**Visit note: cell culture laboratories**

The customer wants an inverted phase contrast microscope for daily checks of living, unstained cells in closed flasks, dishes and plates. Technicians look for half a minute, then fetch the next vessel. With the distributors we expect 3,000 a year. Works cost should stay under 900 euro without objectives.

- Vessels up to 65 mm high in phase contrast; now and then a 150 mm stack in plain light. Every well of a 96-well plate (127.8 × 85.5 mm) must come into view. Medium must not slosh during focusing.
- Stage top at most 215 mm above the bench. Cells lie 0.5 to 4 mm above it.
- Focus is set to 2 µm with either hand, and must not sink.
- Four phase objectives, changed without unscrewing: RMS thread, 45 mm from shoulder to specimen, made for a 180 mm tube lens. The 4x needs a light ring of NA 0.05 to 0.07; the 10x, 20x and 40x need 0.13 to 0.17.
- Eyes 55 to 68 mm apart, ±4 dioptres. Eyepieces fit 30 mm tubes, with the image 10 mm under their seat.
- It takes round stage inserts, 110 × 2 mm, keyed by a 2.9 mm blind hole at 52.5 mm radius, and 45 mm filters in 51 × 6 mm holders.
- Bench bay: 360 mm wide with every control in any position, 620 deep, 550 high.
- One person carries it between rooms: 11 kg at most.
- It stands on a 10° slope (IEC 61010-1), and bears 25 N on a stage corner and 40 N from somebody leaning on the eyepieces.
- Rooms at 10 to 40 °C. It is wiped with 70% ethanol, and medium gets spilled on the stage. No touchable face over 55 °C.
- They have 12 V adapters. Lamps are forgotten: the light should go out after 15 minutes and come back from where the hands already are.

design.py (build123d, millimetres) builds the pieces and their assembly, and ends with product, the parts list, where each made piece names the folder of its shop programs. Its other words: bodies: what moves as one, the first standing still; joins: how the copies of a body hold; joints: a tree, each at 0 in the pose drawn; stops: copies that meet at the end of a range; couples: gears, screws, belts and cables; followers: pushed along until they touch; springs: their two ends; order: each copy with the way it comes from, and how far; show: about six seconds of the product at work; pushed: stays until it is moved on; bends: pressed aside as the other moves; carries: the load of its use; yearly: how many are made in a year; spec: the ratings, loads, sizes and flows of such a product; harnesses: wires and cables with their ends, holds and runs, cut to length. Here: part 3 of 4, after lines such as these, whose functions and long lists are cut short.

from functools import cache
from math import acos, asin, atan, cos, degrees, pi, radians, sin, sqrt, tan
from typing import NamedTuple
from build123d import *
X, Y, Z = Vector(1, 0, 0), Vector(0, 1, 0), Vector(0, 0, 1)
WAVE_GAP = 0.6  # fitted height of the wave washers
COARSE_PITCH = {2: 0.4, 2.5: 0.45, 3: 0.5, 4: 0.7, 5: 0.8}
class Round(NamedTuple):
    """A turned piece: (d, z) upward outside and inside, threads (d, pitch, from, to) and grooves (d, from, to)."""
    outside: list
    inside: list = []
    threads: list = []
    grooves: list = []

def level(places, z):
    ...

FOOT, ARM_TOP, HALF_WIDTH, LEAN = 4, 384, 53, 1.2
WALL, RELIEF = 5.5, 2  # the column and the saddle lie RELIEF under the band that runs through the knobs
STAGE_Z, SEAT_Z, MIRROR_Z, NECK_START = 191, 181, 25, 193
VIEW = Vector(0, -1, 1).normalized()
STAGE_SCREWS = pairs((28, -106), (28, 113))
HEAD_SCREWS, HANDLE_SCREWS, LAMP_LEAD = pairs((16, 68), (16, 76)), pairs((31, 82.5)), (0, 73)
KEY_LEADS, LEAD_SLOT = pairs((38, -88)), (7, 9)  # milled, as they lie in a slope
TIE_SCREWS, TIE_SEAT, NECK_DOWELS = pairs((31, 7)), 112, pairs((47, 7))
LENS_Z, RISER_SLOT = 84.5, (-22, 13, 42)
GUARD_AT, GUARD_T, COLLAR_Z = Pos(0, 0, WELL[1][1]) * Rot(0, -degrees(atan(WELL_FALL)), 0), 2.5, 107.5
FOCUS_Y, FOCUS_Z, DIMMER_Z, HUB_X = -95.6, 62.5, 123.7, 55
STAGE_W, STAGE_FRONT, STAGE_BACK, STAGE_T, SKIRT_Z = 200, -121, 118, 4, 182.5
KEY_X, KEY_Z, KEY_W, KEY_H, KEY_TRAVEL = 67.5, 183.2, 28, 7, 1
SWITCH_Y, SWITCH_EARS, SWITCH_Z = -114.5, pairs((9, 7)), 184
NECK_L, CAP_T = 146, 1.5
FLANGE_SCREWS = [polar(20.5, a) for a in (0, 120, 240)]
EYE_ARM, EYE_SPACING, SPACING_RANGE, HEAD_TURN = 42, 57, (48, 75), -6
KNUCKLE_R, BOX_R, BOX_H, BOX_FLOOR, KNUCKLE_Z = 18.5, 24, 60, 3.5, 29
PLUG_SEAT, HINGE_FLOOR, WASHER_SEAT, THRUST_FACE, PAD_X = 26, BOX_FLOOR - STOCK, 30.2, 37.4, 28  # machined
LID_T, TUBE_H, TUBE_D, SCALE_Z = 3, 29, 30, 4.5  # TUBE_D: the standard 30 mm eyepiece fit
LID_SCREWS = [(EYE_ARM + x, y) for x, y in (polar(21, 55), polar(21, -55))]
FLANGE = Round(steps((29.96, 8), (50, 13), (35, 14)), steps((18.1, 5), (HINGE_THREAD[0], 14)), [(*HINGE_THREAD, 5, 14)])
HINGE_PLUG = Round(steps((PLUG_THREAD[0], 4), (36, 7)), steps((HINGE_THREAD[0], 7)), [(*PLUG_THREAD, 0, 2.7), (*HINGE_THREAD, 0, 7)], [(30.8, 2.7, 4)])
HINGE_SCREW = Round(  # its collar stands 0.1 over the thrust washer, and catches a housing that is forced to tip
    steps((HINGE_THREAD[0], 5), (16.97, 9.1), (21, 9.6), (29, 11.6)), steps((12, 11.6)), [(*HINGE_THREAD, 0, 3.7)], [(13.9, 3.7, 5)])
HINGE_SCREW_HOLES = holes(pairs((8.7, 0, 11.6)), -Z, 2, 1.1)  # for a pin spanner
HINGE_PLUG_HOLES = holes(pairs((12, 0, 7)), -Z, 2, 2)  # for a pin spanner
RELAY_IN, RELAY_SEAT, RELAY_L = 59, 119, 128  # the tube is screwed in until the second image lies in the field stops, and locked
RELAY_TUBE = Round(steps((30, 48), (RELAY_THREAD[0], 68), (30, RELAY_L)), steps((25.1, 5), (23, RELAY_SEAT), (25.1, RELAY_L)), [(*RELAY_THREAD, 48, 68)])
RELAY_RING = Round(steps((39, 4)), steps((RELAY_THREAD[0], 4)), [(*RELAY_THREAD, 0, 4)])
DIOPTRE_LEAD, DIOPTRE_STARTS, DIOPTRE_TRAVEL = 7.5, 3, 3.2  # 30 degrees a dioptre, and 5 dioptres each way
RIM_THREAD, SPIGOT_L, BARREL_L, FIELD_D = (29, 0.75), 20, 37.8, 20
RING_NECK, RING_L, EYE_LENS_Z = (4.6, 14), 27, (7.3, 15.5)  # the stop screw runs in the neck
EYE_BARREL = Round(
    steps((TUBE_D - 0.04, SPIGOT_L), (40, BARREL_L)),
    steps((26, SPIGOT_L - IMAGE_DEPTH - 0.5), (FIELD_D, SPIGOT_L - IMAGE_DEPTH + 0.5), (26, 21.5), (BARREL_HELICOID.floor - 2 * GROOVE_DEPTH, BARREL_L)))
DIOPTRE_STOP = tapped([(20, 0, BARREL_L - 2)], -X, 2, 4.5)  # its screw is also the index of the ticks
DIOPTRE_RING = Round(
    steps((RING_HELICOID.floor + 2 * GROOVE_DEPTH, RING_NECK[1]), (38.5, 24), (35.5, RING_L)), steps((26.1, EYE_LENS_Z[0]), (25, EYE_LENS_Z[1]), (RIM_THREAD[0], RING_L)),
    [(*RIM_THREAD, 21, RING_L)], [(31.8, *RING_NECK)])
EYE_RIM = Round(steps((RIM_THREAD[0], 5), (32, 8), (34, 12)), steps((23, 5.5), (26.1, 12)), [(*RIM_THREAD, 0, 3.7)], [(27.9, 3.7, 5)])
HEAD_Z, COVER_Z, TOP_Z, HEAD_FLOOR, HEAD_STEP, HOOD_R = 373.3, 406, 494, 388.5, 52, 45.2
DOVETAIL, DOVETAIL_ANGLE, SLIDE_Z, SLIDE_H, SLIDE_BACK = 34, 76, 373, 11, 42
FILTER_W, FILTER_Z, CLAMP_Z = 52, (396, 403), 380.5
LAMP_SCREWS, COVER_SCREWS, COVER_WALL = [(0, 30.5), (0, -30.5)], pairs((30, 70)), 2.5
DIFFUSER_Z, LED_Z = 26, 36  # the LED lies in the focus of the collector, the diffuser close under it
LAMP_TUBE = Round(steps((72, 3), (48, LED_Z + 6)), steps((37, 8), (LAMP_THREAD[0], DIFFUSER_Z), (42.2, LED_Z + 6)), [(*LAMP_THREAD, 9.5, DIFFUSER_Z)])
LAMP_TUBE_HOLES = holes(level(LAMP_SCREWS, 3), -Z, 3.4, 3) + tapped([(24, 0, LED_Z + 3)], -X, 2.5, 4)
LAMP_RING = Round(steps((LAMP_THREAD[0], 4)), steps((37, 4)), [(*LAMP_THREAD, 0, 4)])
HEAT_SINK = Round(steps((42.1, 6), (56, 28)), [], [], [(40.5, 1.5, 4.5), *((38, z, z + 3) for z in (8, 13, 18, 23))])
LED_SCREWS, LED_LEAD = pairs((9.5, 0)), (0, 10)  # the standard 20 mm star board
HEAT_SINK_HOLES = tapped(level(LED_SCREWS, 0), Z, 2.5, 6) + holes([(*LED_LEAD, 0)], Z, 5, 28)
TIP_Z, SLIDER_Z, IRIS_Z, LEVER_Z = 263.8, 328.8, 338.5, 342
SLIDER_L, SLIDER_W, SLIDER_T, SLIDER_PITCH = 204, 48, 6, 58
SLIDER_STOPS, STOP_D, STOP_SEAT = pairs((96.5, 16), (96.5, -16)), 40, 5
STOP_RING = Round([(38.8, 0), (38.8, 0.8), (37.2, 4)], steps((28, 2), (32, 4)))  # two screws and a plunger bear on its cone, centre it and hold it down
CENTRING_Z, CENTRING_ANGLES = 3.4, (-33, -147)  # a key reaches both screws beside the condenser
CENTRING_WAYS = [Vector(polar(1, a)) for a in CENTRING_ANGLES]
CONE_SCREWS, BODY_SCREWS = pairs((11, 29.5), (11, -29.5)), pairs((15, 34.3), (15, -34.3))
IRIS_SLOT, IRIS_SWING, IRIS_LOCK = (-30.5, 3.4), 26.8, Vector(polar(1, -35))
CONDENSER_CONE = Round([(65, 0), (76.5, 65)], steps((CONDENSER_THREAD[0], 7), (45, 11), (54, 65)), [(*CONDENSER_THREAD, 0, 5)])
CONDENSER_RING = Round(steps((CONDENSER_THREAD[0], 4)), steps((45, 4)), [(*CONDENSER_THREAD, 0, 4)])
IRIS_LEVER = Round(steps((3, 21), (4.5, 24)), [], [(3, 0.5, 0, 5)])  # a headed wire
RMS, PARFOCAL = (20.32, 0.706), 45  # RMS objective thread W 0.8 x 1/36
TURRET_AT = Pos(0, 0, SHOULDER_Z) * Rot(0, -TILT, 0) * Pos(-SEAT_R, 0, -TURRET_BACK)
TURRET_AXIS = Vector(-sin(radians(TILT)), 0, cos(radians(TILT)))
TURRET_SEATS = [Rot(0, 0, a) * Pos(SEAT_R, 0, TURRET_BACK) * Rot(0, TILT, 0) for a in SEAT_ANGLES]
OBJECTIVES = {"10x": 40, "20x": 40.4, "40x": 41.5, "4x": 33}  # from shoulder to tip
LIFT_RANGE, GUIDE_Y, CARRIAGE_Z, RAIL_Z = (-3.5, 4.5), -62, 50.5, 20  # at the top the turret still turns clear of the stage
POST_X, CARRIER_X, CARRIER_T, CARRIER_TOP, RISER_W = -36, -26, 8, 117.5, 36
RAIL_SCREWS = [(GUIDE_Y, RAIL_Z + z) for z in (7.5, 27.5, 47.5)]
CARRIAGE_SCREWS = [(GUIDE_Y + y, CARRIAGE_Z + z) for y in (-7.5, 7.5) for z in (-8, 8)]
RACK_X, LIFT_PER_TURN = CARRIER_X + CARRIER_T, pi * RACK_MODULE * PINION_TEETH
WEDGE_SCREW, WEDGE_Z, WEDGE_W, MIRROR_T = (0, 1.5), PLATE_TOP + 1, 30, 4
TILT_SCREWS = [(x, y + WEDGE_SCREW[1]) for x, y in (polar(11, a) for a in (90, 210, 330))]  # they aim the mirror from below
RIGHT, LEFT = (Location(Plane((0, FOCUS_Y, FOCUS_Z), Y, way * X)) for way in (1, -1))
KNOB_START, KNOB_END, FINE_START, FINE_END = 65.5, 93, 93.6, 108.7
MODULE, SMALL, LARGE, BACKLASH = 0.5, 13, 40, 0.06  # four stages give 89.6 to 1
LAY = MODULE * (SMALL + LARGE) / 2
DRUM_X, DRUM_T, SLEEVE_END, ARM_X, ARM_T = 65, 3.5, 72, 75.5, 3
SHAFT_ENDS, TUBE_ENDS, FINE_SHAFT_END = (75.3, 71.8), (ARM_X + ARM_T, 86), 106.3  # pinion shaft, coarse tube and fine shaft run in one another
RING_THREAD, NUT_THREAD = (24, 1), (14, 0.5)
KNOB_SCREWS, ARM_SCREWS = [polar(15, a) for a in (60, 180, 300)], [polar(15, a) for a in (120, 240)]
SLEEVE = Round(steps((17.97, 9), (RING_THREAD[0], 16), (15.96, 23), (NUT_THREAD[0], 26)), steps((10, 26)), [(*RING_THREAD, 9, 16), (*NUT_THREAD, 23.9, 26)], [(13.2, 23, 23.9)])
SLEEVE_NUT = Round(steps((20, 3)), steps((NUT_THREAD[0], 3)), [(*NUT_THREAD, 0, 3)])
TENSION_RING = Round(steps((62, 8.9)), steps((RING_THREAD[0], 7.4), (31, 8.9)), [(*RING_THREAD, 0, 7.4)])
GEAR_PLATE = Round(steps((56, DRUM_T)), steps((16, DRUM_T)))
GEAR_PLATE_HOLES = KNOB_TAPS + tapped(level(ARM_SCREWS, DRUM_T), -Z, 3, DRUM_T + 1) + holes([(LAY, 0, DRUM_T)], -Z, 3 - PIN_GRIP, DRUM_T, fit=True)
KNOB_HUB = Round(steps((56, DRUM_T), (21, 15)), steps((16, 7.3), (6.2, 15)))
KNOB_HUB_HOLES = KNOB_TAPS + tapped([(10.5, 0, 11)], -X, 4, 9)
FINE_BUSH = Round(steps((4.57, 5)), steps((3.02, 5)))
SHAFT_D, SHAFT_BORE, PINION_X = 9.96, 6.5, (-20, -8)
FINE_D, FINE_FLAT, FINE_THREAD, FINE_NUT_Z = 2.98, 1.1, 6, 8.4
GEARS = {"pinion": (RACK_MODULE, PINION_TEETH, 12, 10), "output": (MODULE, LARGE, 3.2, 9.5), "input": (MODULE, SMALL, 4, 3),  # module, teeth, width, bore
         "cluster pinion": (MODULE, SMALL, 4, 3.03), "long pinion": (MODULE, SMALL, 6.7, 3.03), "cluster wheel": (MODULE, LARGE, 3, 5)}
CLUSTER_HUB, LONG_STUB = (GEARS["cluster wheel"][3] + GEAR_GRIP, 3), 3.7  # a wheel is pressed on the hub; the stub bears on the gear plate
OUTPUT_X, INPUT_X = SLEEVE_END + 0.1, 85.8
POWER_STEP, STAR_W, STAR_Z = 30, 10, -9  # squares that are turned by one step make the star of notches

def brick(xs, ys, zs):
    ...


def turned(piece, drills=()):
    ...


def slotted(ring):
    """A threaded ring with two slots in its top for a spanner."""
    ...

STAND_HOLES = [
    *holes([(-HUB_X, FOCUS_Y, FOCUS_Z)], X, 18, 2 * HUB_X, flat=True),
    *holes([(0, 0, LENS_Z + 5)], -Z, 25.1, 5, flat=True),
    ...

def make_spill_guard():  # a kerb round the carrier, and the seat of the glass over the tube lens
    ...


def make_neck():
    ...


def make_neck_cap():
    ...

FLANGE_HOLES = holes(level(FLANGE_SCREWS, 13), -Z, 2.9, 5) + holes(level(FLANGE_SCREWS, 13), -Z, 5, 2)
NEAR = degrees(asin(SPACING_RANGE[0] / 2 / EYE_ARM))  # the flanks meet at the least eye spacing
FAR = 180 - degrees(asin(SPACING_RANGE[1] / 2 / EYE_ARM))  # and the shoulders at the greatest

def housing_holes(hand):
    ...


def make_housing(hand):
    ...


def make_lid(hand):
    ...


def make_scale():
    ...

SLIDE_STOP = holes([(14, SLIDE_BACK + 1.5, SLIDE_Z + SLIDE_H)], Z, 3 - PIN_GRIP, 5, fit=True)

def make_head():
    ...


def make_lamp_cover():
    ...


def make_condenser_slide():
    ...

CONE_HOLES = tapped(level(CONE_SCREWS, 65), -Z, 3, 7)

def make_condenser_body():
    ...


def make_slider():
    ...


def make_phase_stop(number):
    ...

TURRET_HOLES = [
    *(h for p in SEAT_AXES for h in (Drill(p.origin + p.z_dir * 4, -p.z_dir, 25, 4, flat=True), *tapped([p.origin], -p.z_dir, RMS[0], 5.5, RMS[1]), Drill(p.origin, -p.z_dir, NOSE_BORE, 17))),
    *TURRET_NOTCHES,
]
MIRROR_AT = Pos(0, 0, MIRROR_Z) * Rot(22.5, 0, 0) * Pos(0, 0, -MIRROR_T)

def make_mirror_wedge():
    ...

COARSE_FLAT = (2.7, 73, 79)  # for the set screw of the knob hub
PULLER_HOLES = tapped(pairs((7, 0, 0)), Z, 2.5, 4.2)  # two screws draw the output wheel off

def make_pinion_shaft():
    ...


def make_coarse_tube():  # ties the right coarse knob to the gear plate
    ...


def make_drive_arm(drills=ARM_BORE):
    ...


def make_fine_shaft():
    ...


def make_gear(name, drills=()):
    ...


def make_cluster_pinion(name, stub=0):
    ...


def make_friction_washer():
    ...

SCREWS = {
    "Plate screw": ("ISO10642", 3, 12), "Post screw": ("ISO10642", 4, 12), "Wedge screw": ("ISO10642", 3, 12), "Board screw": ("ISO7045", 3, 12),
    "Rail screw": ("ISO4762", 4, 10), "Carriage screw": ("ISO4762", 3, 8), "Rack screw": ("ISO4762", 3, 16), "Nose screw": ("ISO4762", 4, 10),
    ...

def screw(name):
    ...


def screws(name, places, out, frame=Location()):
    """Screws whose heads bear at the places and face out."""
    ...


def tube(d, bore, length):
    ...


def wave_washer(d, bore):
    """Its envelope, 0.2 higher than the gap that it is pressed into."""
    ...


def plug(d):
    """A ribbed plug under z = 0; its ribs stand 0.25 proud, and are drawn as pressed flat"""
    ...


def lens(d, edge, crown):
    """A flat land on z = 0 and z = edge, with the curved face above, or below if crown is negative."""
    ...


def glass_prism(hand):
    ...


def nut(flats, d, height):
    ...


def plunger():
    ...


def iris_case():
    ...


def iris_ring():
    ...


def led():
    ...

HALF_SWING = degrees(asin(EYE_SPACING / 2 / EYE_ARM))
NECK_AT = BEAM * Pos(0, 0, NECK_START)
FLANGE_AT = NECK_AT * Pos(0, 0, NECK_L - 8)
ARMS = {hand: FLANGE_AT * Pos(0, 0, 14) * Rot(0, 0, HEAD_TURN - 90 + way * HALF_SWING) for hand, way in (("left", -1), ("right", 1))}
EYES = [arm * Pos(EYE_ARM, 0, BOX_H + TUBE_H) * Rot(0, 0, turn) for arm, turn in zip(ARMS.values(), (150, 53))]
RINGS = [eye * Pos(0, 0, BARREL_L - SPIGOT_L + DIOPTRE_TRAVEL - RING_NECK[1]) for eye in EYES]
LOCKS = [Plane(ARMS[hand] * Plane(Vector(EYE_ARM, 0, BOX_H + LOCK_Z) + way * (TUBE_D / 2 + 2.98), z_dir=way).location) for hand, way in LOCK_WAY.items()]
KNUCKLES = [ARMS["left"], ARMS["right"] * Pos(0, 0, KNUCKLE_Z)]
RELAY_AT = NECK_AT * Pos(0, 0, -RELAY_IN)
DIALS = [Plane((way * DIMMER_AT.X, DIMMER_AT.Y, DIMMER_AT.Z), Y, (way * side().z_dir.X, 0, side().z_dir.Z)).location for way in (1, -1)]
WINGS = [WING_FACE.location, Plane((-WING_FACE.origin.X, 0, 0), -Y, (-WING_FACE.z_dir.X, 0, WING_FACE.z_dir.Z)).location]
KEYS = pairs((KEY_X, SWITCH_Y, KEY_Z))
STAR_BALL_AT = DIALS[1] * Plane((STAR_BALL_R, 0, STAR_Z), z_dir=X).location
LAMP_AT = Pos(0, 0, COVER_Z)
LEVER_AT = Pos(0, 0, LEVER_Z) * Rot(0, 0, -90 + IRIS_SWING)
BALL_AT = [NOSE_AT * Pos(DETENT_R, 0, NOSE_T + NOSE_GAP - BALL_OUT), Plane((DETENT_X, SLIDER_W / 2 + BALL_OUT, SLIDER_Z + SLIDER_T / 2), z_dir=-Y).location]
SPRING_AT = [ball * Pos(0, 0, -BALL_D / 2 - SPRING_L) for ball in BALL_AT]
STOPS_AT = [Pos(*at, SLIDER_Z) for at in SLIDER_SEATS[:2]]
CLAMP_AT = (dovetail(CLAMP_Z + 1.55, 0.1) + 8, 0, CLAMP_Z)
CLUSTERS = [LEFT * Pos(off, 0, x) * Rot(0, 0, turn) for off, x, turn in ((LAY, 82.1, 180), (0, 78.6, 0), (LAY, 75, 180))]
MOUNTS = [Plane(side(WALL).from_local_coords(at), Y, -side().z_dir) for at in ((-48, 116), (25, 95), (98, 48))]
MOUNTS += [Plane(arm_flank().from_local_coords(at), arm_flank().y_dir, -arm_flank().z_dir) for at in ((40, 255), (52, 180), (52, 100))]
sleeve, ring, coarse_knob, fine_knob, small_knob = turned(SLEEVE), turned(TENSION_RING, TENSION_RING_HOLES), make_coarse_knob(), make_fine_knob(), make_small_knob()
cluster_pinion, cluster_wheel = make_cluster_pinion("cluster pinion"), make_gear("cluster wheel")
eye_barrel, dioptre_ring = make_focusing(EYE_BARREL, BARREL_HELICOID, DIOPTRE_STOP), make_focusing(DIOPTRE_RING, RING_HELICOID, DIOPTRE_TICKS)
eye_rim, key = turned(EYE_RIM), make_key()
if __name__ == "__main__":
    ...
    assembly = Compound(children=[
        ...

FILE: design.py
        *[at * tube(30, 17, 1) for at in (LEFT * Pos(0, 0, DRUM_X - 1.5), *(knuckle * Pos(0, 0, HINGE_FLOOR) for knuckle in KNUCKLES))],  # Thrust washer
        LEFT * Pos(0, 0, DRUM_X) * turned(GEAR_PLATE, GEAR_PLATE_HOLES),  # Gear plate-1
        *[LEFT * Pos(0, 0, x) * make_friction_washer() for x in (DRUM_X - 0.5, DRUM_X + DRUM_T)],  # Friction washer
        LEFT * Pos(0, 0, SLEEVE_END - 3) * slotted(SLEEVE_NUT),  # Sleeve nut-1
        LEFT * Pos(LAY, 0, DRUM_X) * tube(3, 0, 26),  # Lay pin-1
        *[at * cluster_pinion for at in CLUSTERS[:2]],  # Cluster pinion
        CLUSTERS[2] * Pos(0, 0, 4 - GEARS["long pinion"][2] - LONG_STUB) * make_cluster_pinion("long pinion", LONG_STUB),  # Long pinion-1
        *[at * Pos(0, 0, 4) * Rot(0, 0, 180 / LARGE) * cluster_wheel for at in CLUSTERS],  # Cluster wheel
        LEFT * Pos(0, 0, OUTPUT_X) * Rot(0, 0, 180 / LARGE) * make_gear("output", PULLER_HOLES),  # Output wheel-1
        LEFT * Pos(0, 0, INPUT_X) * make_gear("input"),  # Input pinion-1
        RIGHT * make_pinion_shaft(),  # Pinion shaft-1
        RIGHT * Pos(0, 0, PINION_X[0]) * make_gear("pinion"),  # Pinion-1
        RIGHT * make_coarse_tube(),  # Coarse tube-1
        LEFT * Pos(0, 0, ARM_X) * make_drive_arm(),  # Drive arm-1
        *[LEFT * Pos(*at, DRUM_X + DRUM_T) * tube(6, 3.2, ARM_X - DRUM_X - DRUM_T) for at in ARM_SCREWS],  # Arm spacer
        *[LEFT * Pos(*at, ARM_X + ARM_T) * tube(7, 3.2, 0.5) for at in ARM_SCREWS],  # Arm washer
        *screws("Arm screw", level(ARM_SCREWS, ARM_X + ARM_T + 0.5), Z, LEFT),  # Arm screw
        *[RIGHT * Pos(0, 0, z) * turned(FINE_BUSH) for z in (-TUBE_ENDS[0], TUBE_ENDS[1] - 5)],  # Fine bush
        RIGHT * make_fine_shaft(),  # Fine shaft-1
        RIGHT * Pos(0, 0, DRUM_X) * turned(KNOB_HUB, KNOB_HUB_HOLES),  # Knob hub-1
        *screws("Hub screw", [(COARSE_FLAT[0] + 8, 0, DRUM_X + 11)], X, RIGHT),  # Hub screw
        *[end * Pos(0, 0, KNOB_START) * coarse_knob for end in (LEFT, RIGHT)],  # Coarse knob
        *[s for end in (LEFT, RIGHT) for s in screws("Knob screw", level(KNOB_SCREWS, KNOB_END - 2.8), Z, end)],  # Knob screw
        *[end * Pos(0, 0, KNOB_END + x) * tube(7, 3.2, 0.5) for end in (LEFT, RIGHT) for x in (0, 0.5 + WAVE_GAP)],  # Fine washer
        *[end * Pos(0, 0, KNOB_END + 0.5) * wave_washer(7, 3.2) for end in (LEFT, RIGHT)],  # Fine wave washer
        *[end * Pos(0, 0, FINE_START) * fine_knob for end in (LEFT, RIGHT)],  # Fine knob
        *[end * Pos(0, 0, FINE_START + FINE_NUT_Z) * (nut(5.5, 3, 2.4) + tube(5, 3, 4)) for end in (LEFT, RIGHT)],  # Fine nut
        *[end * Pos(0, 0, FINE_END - 0.4) * plug(19) for end in (LEFT, RIGHT)],  # Knob cap
        Pos(0, 0, LENS_Z) * lens(25, 3.5, 0.6),  # Tube lens-1
        GUARD_AT * make_spill_guard(),  # Spill guard-1
        GUARD_AT * Pos(0, 0, GUARD_T) * tube(28, 0, 1),  # Cover glass-1
        Location() * make_mirror_wedge(),  # Mirror wedge-1
        *screws("Wedge screw", [(*WEDGE_SCREW, FOOT + 0.09)], -Z),  # Wedge screw
        *screws("Tilt screw", level(TILT_SCREWS, WEDGE_Z - 6), -Z),  # Tilt screw
        MIRROR_AT * brick((-13, 13), (-15, 15), (0, MIRROR_T)),  # Mirror-1
        RELAY_AT * slotted(RELAY_TUBE),  # Relay tube-1
        NECK_AT * slotted(RELAY_RING),  # Relay lock ring-1
        RELAY_AT * Pos(0, 0, 2) * lens(25, 3, -0.6),  # Field lens-1
        RELAY_AT * Pos(0, 0, RELAY_SEAT) * lens(25, 5, 1),  # Relay lens-1
        NECK_AT * make_neck(),  # Neck-1
        *[NECK_AT * Pos(*at, -5) * tube(2, 0, 10) for at in NECK_DOWELS],  # Neck dowel
        *screws("Tie screw", level(TIE_SCREWS, TIE_SEAT), Z, NECK_AT),  # Tie screw
        NECK_AT * Pos(0, 0, NECK_L - CAP_T) * make_neck_cap(),  # Neck cap-1
        *[at * plug(10) for at in (*(NECK_AT * Pos(*at, NECK_L) for at in TIE_SCREWS), *(Pos(*at, FOOT) * Rot(180, 0, 0) for at in STAGE_SCREWS[:2]))],  # Hole plug
        FLANGE_AT * turned(FLANGE, FLANGE_HOLES),  # Head flange-1
        *screws("Flange screw", level(FLANGE_SCREWS, 11), Z, FLANGE_AT),  # Flange screw
        FLANGE_AT * Pos(0, 0, 2) * lens(18, 3, -0.4),  # Head lens-1
        ARMS["left"] * make_housing("left"),  # Left housing-1
        ARMS["right"] * make_housing("right"),  # Right housing-1
        *[at * Pos(0, 0, HINGE_FLOOR + 1) * wave_washer(29, 21.5) for at in KNUCKLES],  # Hinge wave washer
        *[at * Pos(0, 0, -5) * turned(HINGE_SCREW, HINGE_SCREW_HOLES) for at in KNUCKLES],  # Hinge screw
        ARMS["left"] * Pos(0, 0, KNUCKLE_Z - 7) * turned(HINGE_PLUG, HINGE_PLUG_HOLES),  # Hinge plug-1
        ARMS["left"] * glass_prism("left"),  # Splitter prism-1
        ARMS["right"] * glass_prism("right"),  # Rhomboid prism-1
        ARMS["left"] * Pos(0, 0, BOX_H) * make_lid("left"),  # Left eyepiece tube-1
        ARMS["right"] * Pos(0, 0, BOX_H) * make_lid("right"),  # Right eyepiece tube-1
        *[s for arm in ARMS.values() for s in screws("Lid screw", level(LID_SCREWS, BOX_H + LID_T), Z, arm)],  # Lid screw
        ARMS["right"] * Pos(0, 0, BOX_H + SCALE_Z) * make_scale(),  # Spacing scale-1
        *[eye * Pos(0, 0, -SPIGOT_L) * eye_barrel for eye in EYES],  # Eyepiece barrel
        *[at.location * screw("Eyepiece screw") for at in LOCKS],  # Eyepiece screw
        *[s for eye in EYES for s in screws("Dioptre screw", [DIOPTRE_STOP[0].at - Vector(0.9, 0, SPIGOT_L)], X, eye)],  # Dioptre screw
        *[at * dioptre_ring for at in RINGS],  # Dioptre ring
        *[at * Pos(0, 0, EYE_LENS_Z[0] - 6) * lens(26, 6, 3.4) for at in RINGS],  # Eyepiece field lens
        *[at * Pos(0, 0, EYE_LENS_Z[1]) * lens(28, 6, -3.4) for at in RINGS],  # Eye lens
        RINGS[0] * Pos(0, 0, RING_L - 5) * eye_rim,  # Brass eye rim-1
        RINGS[1] * Pos(0, 0, RING_L - 5) * eye_rim,  # Black eye rim-1
        Location() * make_head(),  # Lamp head-1
        *screws("Head screw", level(HEAD_SCREWS, HEAD_FLOOR), Z),  # Head screw
        Pos(SLIDE_STOP[0].at - Z * 5.5) * tube(3, 0, 10),  # Slide stop-1
        *screws("Clamp screw", [CLAMP_AT], X),  # Clamp screw
        LAMP_AT * turned(LAMP_TUBE, LAMP_TUBE_HOLES),  # Lamp tube-1
        *screws("Lamp screw", level(LAMP_SCREWS, 3), Z, LAMP_AT),  # Lamp screw
        LAMP_AT * Pos(0, 0, 8) * lens(40, 2, -10.5),  # Collector lens-1
        LAMP_AT * Pos(0, 0, DIFFUSER_Z) * tube(42, 0, 2),  # Diffuser-1
        LAMP_AT * Pos(0, 0, 10) * slotted(LAMP_RING),  # Lamp lens ring-1
        LAMP_AT * Pos(0, 0, LED_Z) * turned(HEAT_SINK, HEAT_SINK_HOLES),  # Heat sink-1
        *screws("Sink screw", [(HEAT_SINK.grooves[0][0] / 2 + 4, 0, LED_Z + 3)], X, LAMP_AT),  # Sink screw
        LAMP_AT * Pos(0, 0, LED_Z) * led(),  # LED-1
        *screws("LED screw", level(LED_SCREWS, LED_Z - 1.6), -Z, LAMP_AT),  # LED screw
        Location() * make_lamp_cover(),  # Lamp cover-1
        *screws("Cover screw", level(COVER_SCREWS, COVER_Z + 2), Z),  # Cover screw
        Pos(0, 0, SLIDE_Z) * make_condenser_slide(),  # Condenser slide-1
        *screws("Body screw", level(BODY_SCREWS, SLIDE_Z + 6), Z),  # Body screw
        Pos(0, 0, SLIDER_Z) * make_condenser_body(),  # Condenser body-1
        Pos(0, 0, TIP_Z) * turned(CONDENSER_CONE, CONE_HOLES),  # Condenser cone-1
        *screws("Cone screw", level(CONE_SCREWS, IRIS_Z - 3.7), Z),  # Cone screw
        Pos(0, 0, TIP_Z + 4) * lens(48, 3, 10),  # Condenser lens-1
        Pos(0, 0, TIP_Z + 4) * Rot(180, 0, 0) * slotted(CONDENSER_RING),  # Condenser lens ring-1
        Pos(0, 0, IRIS_Z) * iris_case(),  # Iris-1
        LEVER_AT * Pos(0, 0, -2) * iris_ring(),  # Iris ring-1
        LEVER_AT * Pos(28, 0, 0) * Rot(0, 90, 0) * turned(IRIS_LEVER),  # Iris lever-1
        *screws("Iris screw", [IRIS_LOCK * 38.95 + Z * LEVER_Z], IRIS_LOCK),  # Iris screw
        *screws("Detent screw", [SPRING_AT[1].position + Y * 4], Y),  # Detent screw
        Pos(0, 0, SLIDER_Z) * make_slider(),  # Phase slider-1
        *[at * Pos(0, 0, SLIDER_T - STOP_SEAT) * turned(STOP_RING) for at in STOPS_AT],  # Stop ring
        *[s for at in STOPS_AT for way in CENTRING_WAYS for s in screws("Centring screw", [way * 27.38 + Z * CENTRING_Z], way, at)],  # Centring screw
        *[at * Pos(0, SLIDER_W / 2, CENTRING_Z) * plunger() for at in STOPS_AT],  # Plunger
        STOPS_AT[0] * Pos(0, 0, SLIDER_T / 2) * make_phase_stop(0),  # Small phase stop-1
        STOPS_AT[1] * Pos(0, 0, SLIDER_T / 2) * make_phase_stop(1),  # Large phase stop-1
        *screws("Stop screw", level(SLIDER_STOPS, SLIDER_Z + SLIDER_T), Z),  # Stop screw
    ])


def threads_of(piece=None, drills=()):
    turned_on = [{"male": all(d != across for across, _ in piece.inside), "d": d, "pitch": pitch, "from": [0, 0, start], "to": [0, 0, end]} for d, pitch, start, end in (piece.threads if piece else [])]
    return turned_on + [{"male": False, "d": h.d, "pitch": h.pitch, "from": h.at, "to": h.at + h.along * h.depth} for h in drills if h.pitch and h.d > 5]


def made(material, finish, piece=None, drills=(), **more):
    return {"material": material, "finish": finish, **({"threads": found} if (found := threads_of(piece, drills)) else {}), **more}


def unit(name, finish, material, grams, *threads, **more):
    listed = [{"male": male, "d": d, "pitch": pitch, "from": start, "to": end} for male, d, pitch, start, end in threads]
    return {"bought": name, "finish": finish, "material": material, "grams": grams, **({"threads": listed} if listed else {}), **more}


def optic(name, grams):
    return unit(name, "clear", "glass", grams)


def each(name, count, first=1):
    return [f"{name}-{k}" for k in range(first, first + count)]


def put(copies, way=None, travel=30, **more):
    return {"put": [copies] if isinstance(copies, str) else copies, **({"from": way, "travel": travel} if way else {}), **more}


def joint(name, kind, parent, at, axis, limits=None, **more):
    return {"name": name, "type": kind, "on": parent, "moves": name, "at": at, "axis": axis, **({"range": limits} if limits else {}), **more}


def act(name, joint, start, end, grip, at, by, curve):
    return {"act": name, "joint": joint, "from": start, "to": end, "grip": grip, "at": at, "hold": "Stand-1", "by": by, "curve": curve, "source": "worked"}


def steady(start, end, force):
    return [[start, 1.2 * force], [start + (end - start) / 20, force], [end, force]]


CASTING, BAR, BRASS, WHITE, BLACK = "aluminium A380", "aluminium 6061-T6", "brass C360", "#f1eff0 paint", "#15161a paint"
BLACK_PLASTIC, ANODISED = "#1c1b20 plastic", "#15161a anodised"

MADE = {
    "Stand": made(CASTING, WHITE, drills=STAND_HOLES), "Neck": made(CASTING, WHITE), "Lamp head": made(CASTING, WHITE), "Stage": made(CASTING, "#121c29 paint"),
    "Left housing": made(CASTING, WHITE, drills=housing_holes("left")), "Right housing": made(CASTING, WHITE),
    "Left eyepiece tube": made(CASTING, WHITE), "Right eyepiece tube": made(CASTING, WHITE),
    "Right trim": made("ABS", "#1d2490 plastic"), "Left trim": made("ABS", "#1d2490 plastic"), "Rear cover": made("ABS", "#f1eff0 plastic"), "Lamp cover": made("PC-ABS V0", "#a3a8b5 plastic"),
    "Coarse knob": made("ABS", BLACK_PLASTIC), "Fine knob": made("ABS", BLACK_PLASTIC), "Small knob": made("ABS", BLACK_PLASTIC), "Light key": made("ABS", "#d8d8d8 plastic"),
    "Friction washer": made("acetal (POM)", "white plastic"), "Spill guard": made("ABS", BLACK_PLASTIC), "Drip collar": made("rubber EPDM", "black rubber"),
    "Base plate": made("mild steel S235", "zinc steel"), "Hatch": made("steel DC01", "#2a2c33 paint"), "Neck cap": made("aluminium 5052-H32", WHITE),
    "Stage insert": made("stainless steel 304", "#121c29 paint"), "Spacing scale": made("aluminium 5052-H32", "#262a38 paint"),
    "Small phase stop": made("stainless steel 304", BLACK), "Large phase stop": made("stainless steel 304", BLACK),
    "Guide post": made("aluminium 6063-T6", "aluminium"), "Condenser slide": made("aluminium 6063-T6", WHITE), "Handle": made("aluminium 6063-T6", WHITE), "Mirror wedge": made(BAR, ANODISED),
    "Carrier": made(BAR, ANODISED), "Phase slider": made(BAR, "#1b2433 anodised"), "Rack": made(BRASS, "brass"),
    "Pinion shaft": made("stainless steel 304", "stainless steel"), "Coarse tube": made("mild steel S235", "steel"), "Drive arm": made("brass C260", "brass"),
    "Fine shaft": made("stainless steel 303", "stainless steel", Round([], [], [(3, 0.5, way * FINE_SHAFT_END, way * (FINE_SHAFT_END - FINE_THREAD)) for way in (1, -1)])),
    **{name: made("free-cutting steel 11SMnPb30", "blackened steel") for name in ("Pinion", "Input pinion", "Cluster pinion")},
    **{name: made("alloy steel 42CrMo4", "blackened steel") for name in ("Long pinion", "Output wheel")},  # they bear a coarse knob that is forced at a stop
    "Cluster wheel": made(BRASS, "brass"), "Fine bush": made(BRASS, "brass"),
    "Bearing sleeve": made(BRASS, "brass", SLEEVE), "Sleeve nut": made(BRASS, "brass", SLEEVE_NUT), "Tension ring": made(BAR, ANODISED, TENSION_RING),
    "Gear plate": made(BAR, ANODISED), "Knob hub": made(BAR, ANODISED), "Nosepiece plate": made(BAR, ANODISED), "Turret": made(BRASS, "chrome", drills=TURRET_HOLES),
    "Relay tube": made(BAR, ANODISED, RELAY_TUBE), "Relay lock ring": made(BAR, ANODISED, RELAY_RING), "Stop ring": made(BAR, ANODISED),
    "Head flange": made(BAR, "aluminium", FLANGE), "Hinge screw": made(BRASS, "brass", HINGE_SCREW), "Hinge plug": made(BRASS, "brass", HINGE_PLUG),
    "Eyepiece barrel": made(BAR, ANODISED, EYE_BARREL), "Dioptre ring": made(BAR, ANODISED, DIOPTRE_RING),
    "Brass eye rim": made(BRASS, "brass", EYE_RIM), "Black eye rim": made(BRASS, BLACK, EYE_RIM),
    "Lamp tube": made(BAR, ANODISED, LAMP_TUBE), "Lamp lens ring": made(BAR, ANODISED, LAMP_RING), "Heat sink": made(BAR, ANODISED, HEAT_SINK),
    "Condenser body": made(BAR, ANODISED), "Condenser cone": made(BAR, ANODISED, CONDENSER_CONE), "Condenser lens ring": made(BAR, ANODISED, CONDENSER_RING), "Iris lever": made("cold-heading steel C10C", "blackened steel", IRIS_LEVER),
    "Detent spring": made("stainless steel 304", "stainless steel"), "Control board": made("FR4", "green plastic"),
}
BUSH = (True, 7, 0.75, [0, 0, -WALL], [0, 0, 3.5])
POT = "potentiometer 10k linear, 16 mm, 270 degrees, bush M7 x 9, knurled shaft 6"
MAIN = "rotary switch on-off 30 V 1 A, 16 mm, bush M7 x 9, knurled shaft 6, 45 N mm, with detent ball and spring 2.4 N/mm, free length 10"
KEY_SWITCH = "momentary push switch 12 V 50 mA, 1 mm stroke, 2.5 N, with snap dome and return spring 0.4 N/mm, free length 7"
IRIS, GUIDE = "iris diaphragm 70 x 8, aperture 2 to 44", "miniature ball guide size 9, long carriage, tapped rail 55 long"
BOUGHT = {
    **{name: {"bought": f"{kind} M{d}x{length}"} for name, (kind, d, length) in SCREWS.items()},
    "Hatch screw": {"bought": "ISO7380 M3x6", "finish": "blackened steel"}, "Ring screw": unit("set screw M3 x 6 with nylon tip", "blackened steel", "steel", 0.2, (True, 3, 0.5, [0, 0, 0], [0, 0, -6])),
    "Foot": {"bought": "FOOT 16x4"}, "Stop pin": unit("hardened dowel pin ISO 8734 6 x 26", "steel", "bearing steel 100Cr6", 5.8), "Lay pin": unit("hardened dowel pin ISO 8734 3 x 26", "steel", "bearing steel 100Cr6", 1.4), "Slide stop": {"bought": "ISO2338 3x10"},
    "Bearing inner ring": {"bought": "BEARING 688"}, "Bearing outer ring": {"bought": "BEARING 688"}, "Turret washer": unit("large washer ISO 7093 4.3 x 12 x 1", "zinc steel", "steel", 0.8), "Detent ball": {"bought": "BALL 3"},
    **{f"{use} wave washer": unit(f"{size} at 0.6, free height {free}", "steel", "spring steel", grams, flexible=True) for use, size, free, grams in (
        ("Focus", "wave spring washer 30 x 17, 55 N", 1.2, 1), ("Hinge", "wave spring washer 29 x 21.5, 200 N", 1.1, 1),
        ("Fine", "curved spring washer 7 x 3.2, 8 N", 0.85, 0.1), ("Turret", "wave spring washer 10.8 x 8.2, 40 N", 0.8, 0.1))},
    "Thrust washer": unit("hardened thrust washer AS 1730, 17 x 30 x 1", "steel", "bearing steel 100Cr6", 3.8), "Arm washer": {"bought": "ISO7089 M3"}, "Fine washer": {"bought": "ISO7089 M3"}, "Fine nut": {"bought": "ISO10511 M3"},
    "Plate dowel": {"bought": "ISO2338 3x12"}, "Carriage dowel": {"bought": "ISO2338 3x12"}, "Neck dowel": {"bought": "ISO2338 2x10"}, "Insert pin": {"bought": "ISO2338 2.5x6", "finish": "stainless steel"},
    "Plunger": unit("press-in spring plunger 3 x 4, stroke 1.4, 3 N", "stainless steel", "stainless steel", 0.2),
    "Tie mount": unit("adhesive cable tie mount 12 x 12", "white plastic", "PA6", 0.3),
    "Board spacer": unit("spacer 6 x 3.2 x 5", "brass", "brass", 0.8), "Arm spacer": unit("spacer 6 x 3.2 x 7", "brass", "brass", 1.2),
    "Hole plug": unit("flush ribbed hole plug 10", "#f1eff0 plastic", "LDPE", 0.2), "Turret cap": unit("flush ribbed hole plug 16", BLACK_PLASTIC, "LDPE", 0.3), "Knob cap": unit("flush ribbed hole plug 19", BLACK_PLASTIC, "LDPE", 0.4),
    "Potentiometer": unit(POT, "zinc steel", "steel", 6, BUSH), "Potentiometer shaft": unit(POT, "aluminium", "aluminium", 1),
    "Main switch": unit(MAIN, "zinc steel", "steel", 8, BUSH), "Main switch shaft": unit(MAIN, "aluminium", "aluminium", 1),
    "Main switch ball": unit(MAIN, "steel", "bearing steel 100Cr6", 0.1), "Main switch spring": unit(MAIN, "steel", "spring steel", 0.1),
    "Panel nut": unit("panel nut M7 x 0.75", "zinc steel", "steel", 0.7, (False, 7, 0.75, [0, 0, 0], [0, 0, 2])),
    "Key switch": unit(KEY_SWITCH, BLACK_PLASTIC, "PBT", 2), "Key switch stem": unit(KEY_SWITCH, BLACK_PLASTIC, "PBT", 0.2),
    "Key switch spring": unit(KEY_SWITCH, "stainless steel", "stainless spring steel 301", 0.04), "Key switch dome": unit(KEY_SWITCH, "stainless steel", "stainless spring steel 301", 0.01, flexible=True),
    "Guide rail": unit(GUIDE, "steel", "steel", 21, *((False, 4, 0.7, [POST_X, y, z], [POST_X + 6.5, y, z]) for y, z in RAIL_SCREWS)),
    "Guide carriage": unit(GUIDE, "steel", "steel", 26, *((False, 3, 0.5, [CARRIER_X, y, z], [CARRIER_X - 3, y, z]) for y, z in CARRIAGE_SCREWS)),
    "Iris": unit(IRIS, ANODISED, "aluminium", 35), "Iris ring": unit(IRIS, ANODISED, "aluminium", 15, (False, 3, 0.5, [32, 0, 2], [28, 0, 2])),
    "LED": unit("white LED 3 W 1 A on star board 20", "white plastic", "aluminium", 2),
    **{f"Objective {power}": unit(f"phase objective {power} Ph{int(power != '4x')}, RMS, parfocal 45", "chrome", "brass", 85, (True, *RMS, [0, 0, -4.5], [0, 0, 0])) for power in OBJECTIVES},
    "Tube lens": optic("achromatic lens 25, f 180", 5), "Field lens": optic("plano-convex lens 25, f 200", 4), "Relay lens": optic("achromatic lens 25, f 105", 8), "Head lens": optic("achromatic lens 18, f 150", 3),
    "Mirror": unit("front surface mirror 26 x 30 x 4", "chrome", "glass", 8), "Splitter prism": optic("cemented splitter prism 14 with compensator", 32), "Rhomboid prism": optic("rhomboid prism 16", 27),
    "Eyepiece field lens": optic("achromatic lens 26, f 50", 12), "Eye lens": optic("achromatic lens 28, f 50", 14), "Cover glass": optic("coated glass window 28 x 1", 1.5),
    "Collector lens": optic("aspheric lens 40, f 32", 21), "Diffuser": optic("ground glass disc 42 x 2", 7), "Condenser lens": optic("aspheric lens 48, f 50", 34),
}

FOCUS_AT, LAY_AT = Vector(0, FOCUS_Y, FOCUS_Z), Vector(0, FOCUS_Y + LAY, FOCUS_Z)
COARSE_RANGE = [round((lift + way * 0.1) / LIFT_PER_TURN * 360, 1) for lift, way in zip(LIFT_RANGE, (-1, 1))]
SPACING_SWING = [round(2 * NEAR - 2 * HALF_SWING, 1), round(360 - 2 * FAR - 2 * HALF_SWING, 1)]
SLIDER_TRAVEL, DIOPTRE_SWING = SLIDER_PITCH + 1, round(DIOPTRE_TRAVEL / DIOPTRE_LEAD * 360, 1)
DIAL_AXES, WING_AXES = ([Plane(at).z_dir for at in places] for places in (DIALS, WINGS))
SEAT_WAYS = [Plane(TURRET_AT * seat).z_dir for seat in TURRET_SEATS]
RIMS, EYE_NAMES = ["Brass eye rim-1", "Black eye rim-1"], ["left", "right"]
CLUSTER_PINIONS = [*each("Cluster pinion", 2), "Long pinion-1"]
TIES = {f"t{k}": {"tie": f"Tie mount-{k}", "at": at.from_local_coords((0, 0, 5.6 if k < 4 else 4.9)), "along": at.x_dir} for k, at in enumerate(MOUNTS, 1)}
LAMP_PLUG = (0, 42, 432)
HARNESSES = [
    {"name": "Front", "after": "Stage screw-4",  # the dial and the switch get their wires on the bench
     "ends": {"board": {"board": "Control board-1", "ref": "J2", "after": "@chassis", "fitted_in_place": True},
              **{name: {"on": part, "by": "solder", "at": (dial * Pos(8, 0, -10)).position, "out": Y, "row": Z, "pitch": 3} for name, part, dial in zip(("dial", "switch"), ("Potentiometer-1", "Main switch-1"), DIALS)},
              **{f"{hand} key": {"on": f"Key switch-{k}", "by": "JST ZH 2", "at": (way * (KEY_X - 3), SWITCH_Y + 14, KEY_Z), "out": Y, "row": X} for hand, k, way in (("right", 1, 1), ("left", 2, -1))}},
     "holds": {"over": {"by": "tape", "on": "Stand-1", "at": (0, -75, 148), "along": X}, **{name: TIES[name] for name in ("t1", "t2", "t3")}},
     "runs": [["switch", 60, (-30, -76, 135), "over"], {"via": ["left key", 95, (*KEY_LEADS[1], 176), (*KEY_LEADS[1], 160), (-22, -78, 150), "over"], "cover": "sleeve"},
              ["over", 75, (32, -70, 135), "t1"], ["dial", 42, "t1"], {"via": ["right key", 115, (*KEY_LEADS[0], 176), (*KEY_LEADS[0], 158), (39, -72, 128), "t1"], "cover": "sleeve"},
              ["t1", 80, "t2", 95, (33, 60, 72), "t3", 85, (26, 125, 52), "board"]],
     "wires": [["FUSED", "board.1", "switch.1", "AWG24 red", 0.45], ["ON", "board.2", "switch.2", "AWG24 orange", 0.45],
               ["+5V", "board.3", "dial.1", "AWG26 violet", 0.01], ["DIM", "board.4", "dial.2", "AWG26 yellow", 0.01], ["GND", "board.5", "dial.3", "AWG26 black", 0.01],
               *(wire for hand, pin in (("right", 6), ("left", 8)) for wire in (["KEY", f"board.{pin}", f"{hand} key.1", "AWG26 white", 0.01], ["GND", f"board.{pin + 1}", f"{hand} key.2", "AWG26 black", 0.01]))]},
    {"name": "Lamp", "after": "Head screw-4",
     "ends": {"board": {"board": "Control board-1", "ref": "J3", "after": "@chassis", "fitted_in_place": True},
              "plug": {"by": "JST SM 2", "mates": "LED.plug", "at": LAMP_PLUG, "out": -Z, "row": X}},
     "holds": {"floor": {"by": "tape", "on": "Lamp head-1", "at": (0, 56, HEAD_FLOOR + 2), "along": Y}, "throat": {"by": "tape", "on": "Stand-1", "at": (0, 108.5, 306), "along": (0, 0.36, -0.93)},
               **{name: TIES[name] for name in ("t4", "t5", "t6")}},
     "runs": [["plug", 40, "floor"],
              {"via": ["floor", 115, (0, 68, 391), (*LAMP_LEAD, 382), (0, 75, 368), (0, 100, 326), "throat", 80, (20, 130, 275), "t4"], "cover": "sleeve"},
              ["t4", 80, "t5", 85, "t6", 120, (10, 148, 60), "board"]],
     "wires": [["LED_A", "board.1", "plug.1", "AWG24 red", 0.9], ["LED_K", "board.2", "plug.2", "AWG24 blue", 0.9]]},
    {"name": "LED", "after": "Sink screw-1",
     "ends": {"plug": {"by": "JST SM 2", "mates": "Lamp.plug", "at": LAMP_PLUG, "out": Z, "row": X, "fitted_in_place": True},
              "lamp": {"on": "LED-1", "by": "lead", "at": (*LED_LEAD, COVER_Z + LED_Z), "out": Z, "row": X, "pitch": 1.8}},
     "runs": [["lamp", 90, (*LED_LEAD, 470), (0, 20, 478), (0, 33, 467), "plug"]],
     "wires": [["LED_A", "plug.1", "lamp.1", "AWG24 red", 0.9], ["LED_K", "plug.2", "lamp.2", "AWG24 blue", 0.9]]},
]
ACTS = [
    act("knob detent", "power", 0, POWER_STEP, "Small knob-2", (DIALS[1] * Pos(0, 0, 10)).position, ["Main switch spring-1", ["Main switch ball-1", "Main switch-1"]],
        [[0, 0], [0.5, 45], [5.5, 39], [10, 19], [17, 0], [24.5, -23], [29.5, -27], [POWER_STEP, 0]]),
    act("set brightness", "brightness", 0, 270, "Small knob-1", (DIALS[0] * Pos(0, 0, 10)).position, ["grease"], steady(0, 270, 8)),
    {"act": "lift", "mate": "dish 90", "hold": "Stage-1", "at": (0, 0, STAGE_Z + 7), "curve": [[0, 0.4], [30, 0.4]], "source": "worked"},
    act("change objective", "turret", 0, 90, "Turret-1", (TURRET_AT * Pos(-42, 0, 3.5)).position, ["Detent spring-1", ["Detent ball-1", "Turret-1"], "grease"], [[0, 0], [0.2, 120], [1.4, 18], [88.6, 18], [89.8, -50], [90, 0]]),
    act("change phase stop", "slider", 0, SLIDER_PITCH, "Phase slider-1", (90, 0, SLIDER_Z + SLIDER_T / 2), ["Detent spring-2", ["Detent ball-2", "Phase slider-1"], "grease"], [[0, 0], [0.1, 3.5], [0.85, 1], [57.15, 1], [57.9, -1], [58, 0]]),
    act("set eye spacing", "spacing", 0, SPACING_SWING[1], "Right housing-1", (ARMS["right"] * Pos(EYE_ARM, 0, 30)).position, ["Hinge wave washer-2", "grease"], steady(0, SPACING_SWING[1], 15)),
    act("coarse focus", "coarse", *COARSE_RANGE, "Coarse knob-2", (RIGHT * Pos(0, 0, 78)).position, ["Focus wave washer-1", "grease"], steady(*COARSE_RANGE, 250)),
    act("fine focus", "fine", 0, 360, "Fine knob-2", (RIGHT * Pos(0, 0, 102)).position, ["Fine wave washer-1", "Fine wave washer-2", "grease"], steady(0, 360, 11)),
    act("set dioptre", "left dioptre", 0, 150, "Dioptre ring-1", (EYES[0] * Pos(0, 0, 26)).position, ["grease"], steady(0, 150, 40)),
    act("close aperture", "iris", 0, -2 * IRIS_SWING, "Iris lever-1", (LEVER_AT * Pos(50, 0, 0)).position, ["the leaves of the bought iris"], steady(0, -2 * IRIS_SWING, 0.8)),
    act("key press", "right key", 0, KEY_TRAVEL, "Light key-1", (KEY_X, STAGE_FRONT - 2.5, KEY_Z), ["Key switch spring-1", ["Key switch dome-1", "Key switch stem-1"]],
        [[0, 0.8], [0.8, 1.1], [0.9, 2.5], [0.98, 1.8], [KEY_TRAVEL, 3]]),
    act("pull eyepiece", "right eyepiece", 0, SPIGOT_L + 5, "Eyepiece barrel-2", (EYES[1] * Pos(0, 0, 10)).position, [], steady(0, SPIGOT_L + 5, 0.8)),
]
product = {
    "name": "Inverted phase contrast microscope",
    "yearly": 3000,
    "pieces": {**{name: {"folder": name.lower().replace(" ", "_"), **entry} for name, entry in MADE.items()}, **BOUGHT},
    "bodies": {
        "frame": ["Stand-1"],
        "tension": ["Tension ring-1", "Ring screw-1"],
        "coarse": ["Gear plate-1", "Lay pin-1", *each("Coarse knob", 2), *each("Knob screw", 6), "Drive arm-1", *each("Arm spacer", 2), *each("Arm washer", 2), *each("Arm screw", 2),
                   "Coarse tube-1", *each("Fine bush", 2), "Knob hub-1", "Hub screw-1", "Fine washer-1", "Fine washer-3"],
        "fine": ["Fine shaft-1", "Input pinion-1", *each("Fine knob", 2), *each("Fine wave washer", 2), "Fine washer-2", "Fine washer-4", *each("Fine nut", 2), *each("Knob cap", 2)],
        **{f"{rank} cluster": [CLUSTER_PINIONS[k], f"Cluster wheel-{k + 1}"] for k, rank in enumerate(("first", "second", "third"))},
        "pinion": ["Pinion shaft-1", "Pinion-1", "Output wheel-1"],
        "lift": ["Carrier-1", "Guide carriage-1", *each("Carriage screw", 4), *each("Carriage dowel", 2), "Drip collar-1", "Rack-1", *each("Rack screw", 2), "Nosepiece plate-1", *each("Nose screw", 2), *each("Bearing inner ring", 2), "Turret wave washer-1", "Turret washer-1", "Turret screw-1", "Detent spring-1"],
        "turret": ["Turret-1", "Turret cap-1", *each("Bearing outer ring", 2), *(f"Objective {power}-1" for power in OBJECTIVES)],
        "turret ball": ["Detent ball-1"],
        "clamp": ["Clamp screw-1"],
        "condenser": ["Condenser slide-1", *each("Body screw", 4), "Condenser body-1", "Condenser cone-1", *each("Cone screw", 4), "Condenser lens-1", "Condenser lens ring-1", "Iris-1", "Iris screw-1", "Detent screw-1", "Detent spring-2"],
        "iris": ["Iris ring-1", "Iris lever-1"],
        "slider": ["Phase slider-1", "Small phase stop-1", "Large phase stop-1", *each("Stop ring", 2), *each("Centring screw", 4), *each("Plunger", 2), *each("Stop screw", 4)],
        "slider ball": ["Detent ball-2"],
        "binocular": ["Left housing-1", "Thrust washer-2", "Splitter prism-1", "Hinge plug-1", "Hinge screw-2", "Hinge wave washer-2", "Left eyepiece tube-1", *each("Lid screw", 2)],
        "spacing": ["Right housing-1", "Thrust washer-3", "Rhomboid prism-1", "Right eyepiece tube-1", "Spacing scale-1", *each("Lid screw", 2, 3)],
        **{f"{hand} eyepiece screw": [f"Eyepiece screw-{k}"] for k, hand in enumerate(EYE_NAMES, 1)},
        **{f"{hand} eyepiece": [f"Eyepiece barrel-{k}", f"Dioptre screw-{k}"] for k, hand in enumerate(EYE_NAMES, 1)},
        **{f"{hand} dioptre": [f"Dioptre ring-{k}", f"Eyepiece field lens-{k}", f"Eye lens-{k}", RIMS[k - 1]] for k, hand in enumerate(EYE_NAMES, 1)},
        "brightness": ["Potentiometer shaft-1", "Small knob-1"], "power": ["Main switch shaft-1", "Main switch spring-1", "Small knob-2"], "power ball": ["Main switch ball-1"],
        "right key": ["Key switch stem-1", "Light key-1"], "left key": ["Key switch stem-2", "Light key-2"],
    },
    "joins": [  # thread locker holds the sleeve nut, the hinge screws and plug, and the hub, knob, turret, dioptre and detent screws, and retaining compound backs the pressed gears; they are no joins here
        ["Stage insert-1", "Stage-1", "rests"], ["Drive arm-1", "Coarse tube-1", "solder"],
        *([a, b, "press"] for a, b in [
            ("Stop pin-1", "Guide post-1"), *zip(each("Cluster wheel", 3), CLUSTER_PINIONS), ("Insert pin-1", "Stage-1"), ("Turret cap-1", "Turret-1"), ("Drip collar-1", "Carrier-1"),
            ("Lay pin-1", "Gear plate-1"), ("Slide stop-1", "Lamp head-1"), ("Pinion-1", "Pinion shaft-1"), ("Output wheel-1", "Pinion shaft-1"), ("Input pinion-1", "Fine shaft-1"),
            ("Small knob-1", "Potentiometer shaft-1"), ("Small knob-2", "Main switch shaft-1"),
            *(pair for k in (1, 2) for pair in [
                (f"Hole plug-{k}", "Neck-1"), (f"Hole plug-{k + 2}", "Base plate-1"), (f"Knob cap-{k}", f"Fine knob-{k}"), (f"Bearing outer ring-{k}", "Turret-1"),
                (f"Plate dowel-{k}", "Stand-1"), (f"Neck dowel-{k}", "Stand-1"), (f"Carriage dowel-{k}", "Carrier-1"), (f"Plunger-{k}", "Phase slider-1")])]),
        *([a, b, "glue"] for a, b in [
            ("Right trim-1", "Stand-1"), ("Left trim-1", "Stand-1"), ("Foot-1", "Base plate-1"), ("Foot-2", "Base plate-1"), ("Foot-3", "Stand-1"), ("Foot-4", "Stand-1"), ("Tube lens-1", "Stand-1"), ("Mirror-1", "Mirror wedge-1"),
            ("Field lens-1", "Relay tube-1"), ("Relay lens-1", "Relay tube-1"), ("Head lens-1", "Head flange-1"), ("Splitter prism-1", "Left housing-1"), ("Rhomboid prism-1", "Right housing-1"),
            ("Spacing scale-1", "Right eyepiece tube-1"), ("Eyepiece field lens-1", "Dioptre ring-1"), ("Eyepiece field lens-2", "Dioptre ring-2"),
            ("Small phase stop-1", "Stop ring-1"), ("Large phase stop-1", "Stop ring-2"), ("Spill guard-1", "Stand-1"), ("Cover glass-1", "Spill guard-1"), ("Diffuser-1", "Lamp tube-1"),
            *(pair for k in (1, 2) for pair in [(f"Bearing sleeve-{k}", "Stand-1"), (f"Fine bush-{k}", "Coarse tube-1"), (f"Eye lens-{k}", f"Dioptre ring-{k}"), (f"Light key-{k}", f"Key switch stem-{k}")]),
            *((mount, "Stand-1") for mount in each("Tie mount", len(MOUNTS)))]),
    ],
    "joints": [
        joint("tension", "screw", "frame", FOCUS_AT, -X, [-175, 70], pitch=RING_THREAD[1], holds_by=["Ring screw-1", "Bearing sleeve-1"]),  # its lock screw is slackened first, and the right ring stays locked
        joint("coarse", "hinge", "frame", FOCUS_AT, X, COARSE_RANGE, holds_by=["Friction washer-1", "Gear plate-1"]),
        # the pinion shaft runs in the stand's sleeves, the fine shaft in the coarse tube, the second cluster on the fine shaft; their turns are counted from the gear plate
        joint("fine", "hinge", "coarse", FOCUS_AT, X, holds_by=["Fine wave washer-1", "Fine washer-1"]),
        joint("first cluster", "hinge", "coarse", LAY_AT, X), joint("second cluster", "hinge", "coarse", FOCUS_AT, X),
        joint("third cluster", "hinge", "coarse", LAY_AT, X), joint("pinion", "hinge", "coarse", FOCUS_AT, X),
        joint("lift", "slide", "frame", (POST_X + 5, GUIDE_Y, CARRIAGE_Z), Z, LIFT_RANGE),
        joint("turret", "hinge", "lift", TURRET_AT.position, TURRET_AXIS, holds_by=["Detent ball-1", "Turret-1"]),
        joint("turret ball", "slide", "lift", BALL_AT[0].position, TURRET_AXIS, [-0.3, 0]),
        joint("clamp", "screw", "frame", CLAMP_AT, X, [0, 4700], pitch=COARSE_PITCH[4], comes_out=True),
        joint("condenser", "slide", "frame", (0, 0, CLAMP_Z), -Y, [0, 90], comes_out=True, after={"clamp": 360}, holds_by=["Clamp screw-1", "Condenser slide-1"]),  # the flanks are bare and greased
        joint("iris", "hinge", "condenser", (0, 0, LEVER_Z), Z, [-2 * IRIS_SWING, 0], holds_by=["Iris-1", "Iris ring-1"]),
        joint("slider", "slide", "condenser", (0, 0, SLIDER_Z + SLIDER_T / 2), X, [-SLIDER_TRAVEL, SLIDER_TRAVEL], holds_by=["Detent ball-2", "Phase slider-1"]),
        joint("slider ball", "slide", "condenser", BALL_AT[1].position, -Y, [-0.3, 0]),
        joint("binocular", "hinge", "frame", KNUCKLES[0].position, VIEW, holds_by=["Hinge wave washer-1", "Thrust washer-2"]),
        joint("spacing", "hinge", "binocular", KNUCKLES[1].position, VIEW, SPACING_SWING, holds_by=["Hinge wave washer-2", "Thrust washer-3"]),
        *(entry for k, hand, parent, eye, lock in zip((1, 2), EYE_NAMES, ("binocular", "spacing"), EYES, LOCKS) for entry in [
            joint(f"{hand} eyepiece screw", "screw", parent, lock.origin, lock.z_dir, [0, 2600], pitch=COARSE_PITCH[2.5], comes_out=True),
            joint(f"{hand} eyepiece", "slide", parent, eye.position, VIEW, [0, SPIGOT_L + 5], comes_out=True, after={f"{hand} eyepiece screw": 360}, holds_by=[f"Eyepiece screw-{k}", f"Eyepiece barrel-{k}"]),
            joint(f"{hand} dioptre", "screw", f"{hand} eyepiece", eye.position, VIEW, [-DIOPTRE_SWING, DIOPTRE_SWING], pitch=DIOPTRE_LEAD)]),
        joint("brightness", "hinge", "frame", DIALS[0].position, -DIAL_AXES[0], [0, 270], holds_by=["Potentiometer-1", "Potentiometer shaft-1"]),
        joint("power", "hinge", "frame", DIALS[1].position, -DIAL_AXES[1], [0, POWER_STEP], holds_by=["Main switch ball-1", "Main switch-1"]),
        joint("power ball", "slide", "power", STAR_BALL_AT.position, Plane(STAR_BALL_AT).z_dir, [-0.7, 0]),
        *(joint(f"{hand} key", "slide", "frame", at, Y, [0, KEY_TRAVEL]) for hand, at in zip(("right", "left"), KEYS)),
    ],
    "stops": [
        *({"joint": "coarse", "at": at, "between": ["Carrier-1", "Stop pin-1"]} for at in COARSE_RANGE),
        *({"joint": "lift", "at": at, "between": ["Carrier-1", "Stop pin-1"]} for at in LIFT_RANGE),
        *({"joint": "slider", "at": way * SLIDER_TRAVEL, "between": [stop, "Condenser body-1"]} for way, stop in ((-1, "Stop screw-1"), (1, "Stop screw-2"))),
        *({"joint": "spacing", "at": at, "between": ["Right housing-1", "Left housing-1"]} for at in SPACING_SWING),
        *({"joint": "power", "at": at, "between": ["Main switch shaft-1", "Main switch-1"]} for at in (0, POWER_STEP)),
        {"joint": "condenser", "at": 0, "between": ["Condenser slide-1", "Slide stop-1"]},
        *({"joint": f"{hand} eyepiece", "at": 0, "between": [f"Eyepiece barrel-{k}", f"{hand.title()} eyepiece tube-1"]} for k, hand in enumerate(EYE_NAMES, 1)),
        *({"joint": f"{hand} dioptre", "at": way * DIOPTRE_SWING, "between": [f"Dioptre ring-{k}", f"{stop}-{k}"]} for k, hand in enumerate(EYE_NAMES, 1) for way, stop in ((-1, "Eyepiece barrel"), (1, "Dioptre screw"))),
    ],
    # at either end of the lift the gear plate slips, so the fine knob turns on and the teeth carry only that friction; a coarse knob that is forced there spins the fine ones
    "couples": [{"follows": follows, "drive": drive, "ratio": -SMALL / LARGE, "between": between} for follows, drive, between in [
        ("first cluster", "fine", ["Cluster wheel-1", "Input pinion-1"]), ("second cluster", "first cluster", ["Cluster wheel-2", "Cluster pinion-1"]),
        ("third cluster", "second cluster", ["Cluster wheel-3", "Cluster pinion-2"]), ("pinion", "third cluster", ["Output wheel-1", "Long pinion-1"])]],
    "followers": [
        {"joint": "lift", "between": ["Rack-1", "Pinion-1"], "pushed": True},  # the pinion turns with the coarse knob, and creeps against it with the fine one
        {"joint": "turret ball", "between": ["Detent ball-1", "Turret-1"], "toward": 1},
        {"joint": "slider ball", "between": ["Detent ball-2", "Phase slider-1", "Plunger-2"], "toward": 1},  # it rolls over the flush back of the plunger
        {"joint": "power ball", "between": ["Main switch ball-1", "Main switch-1"], "toward": 1},
    ],
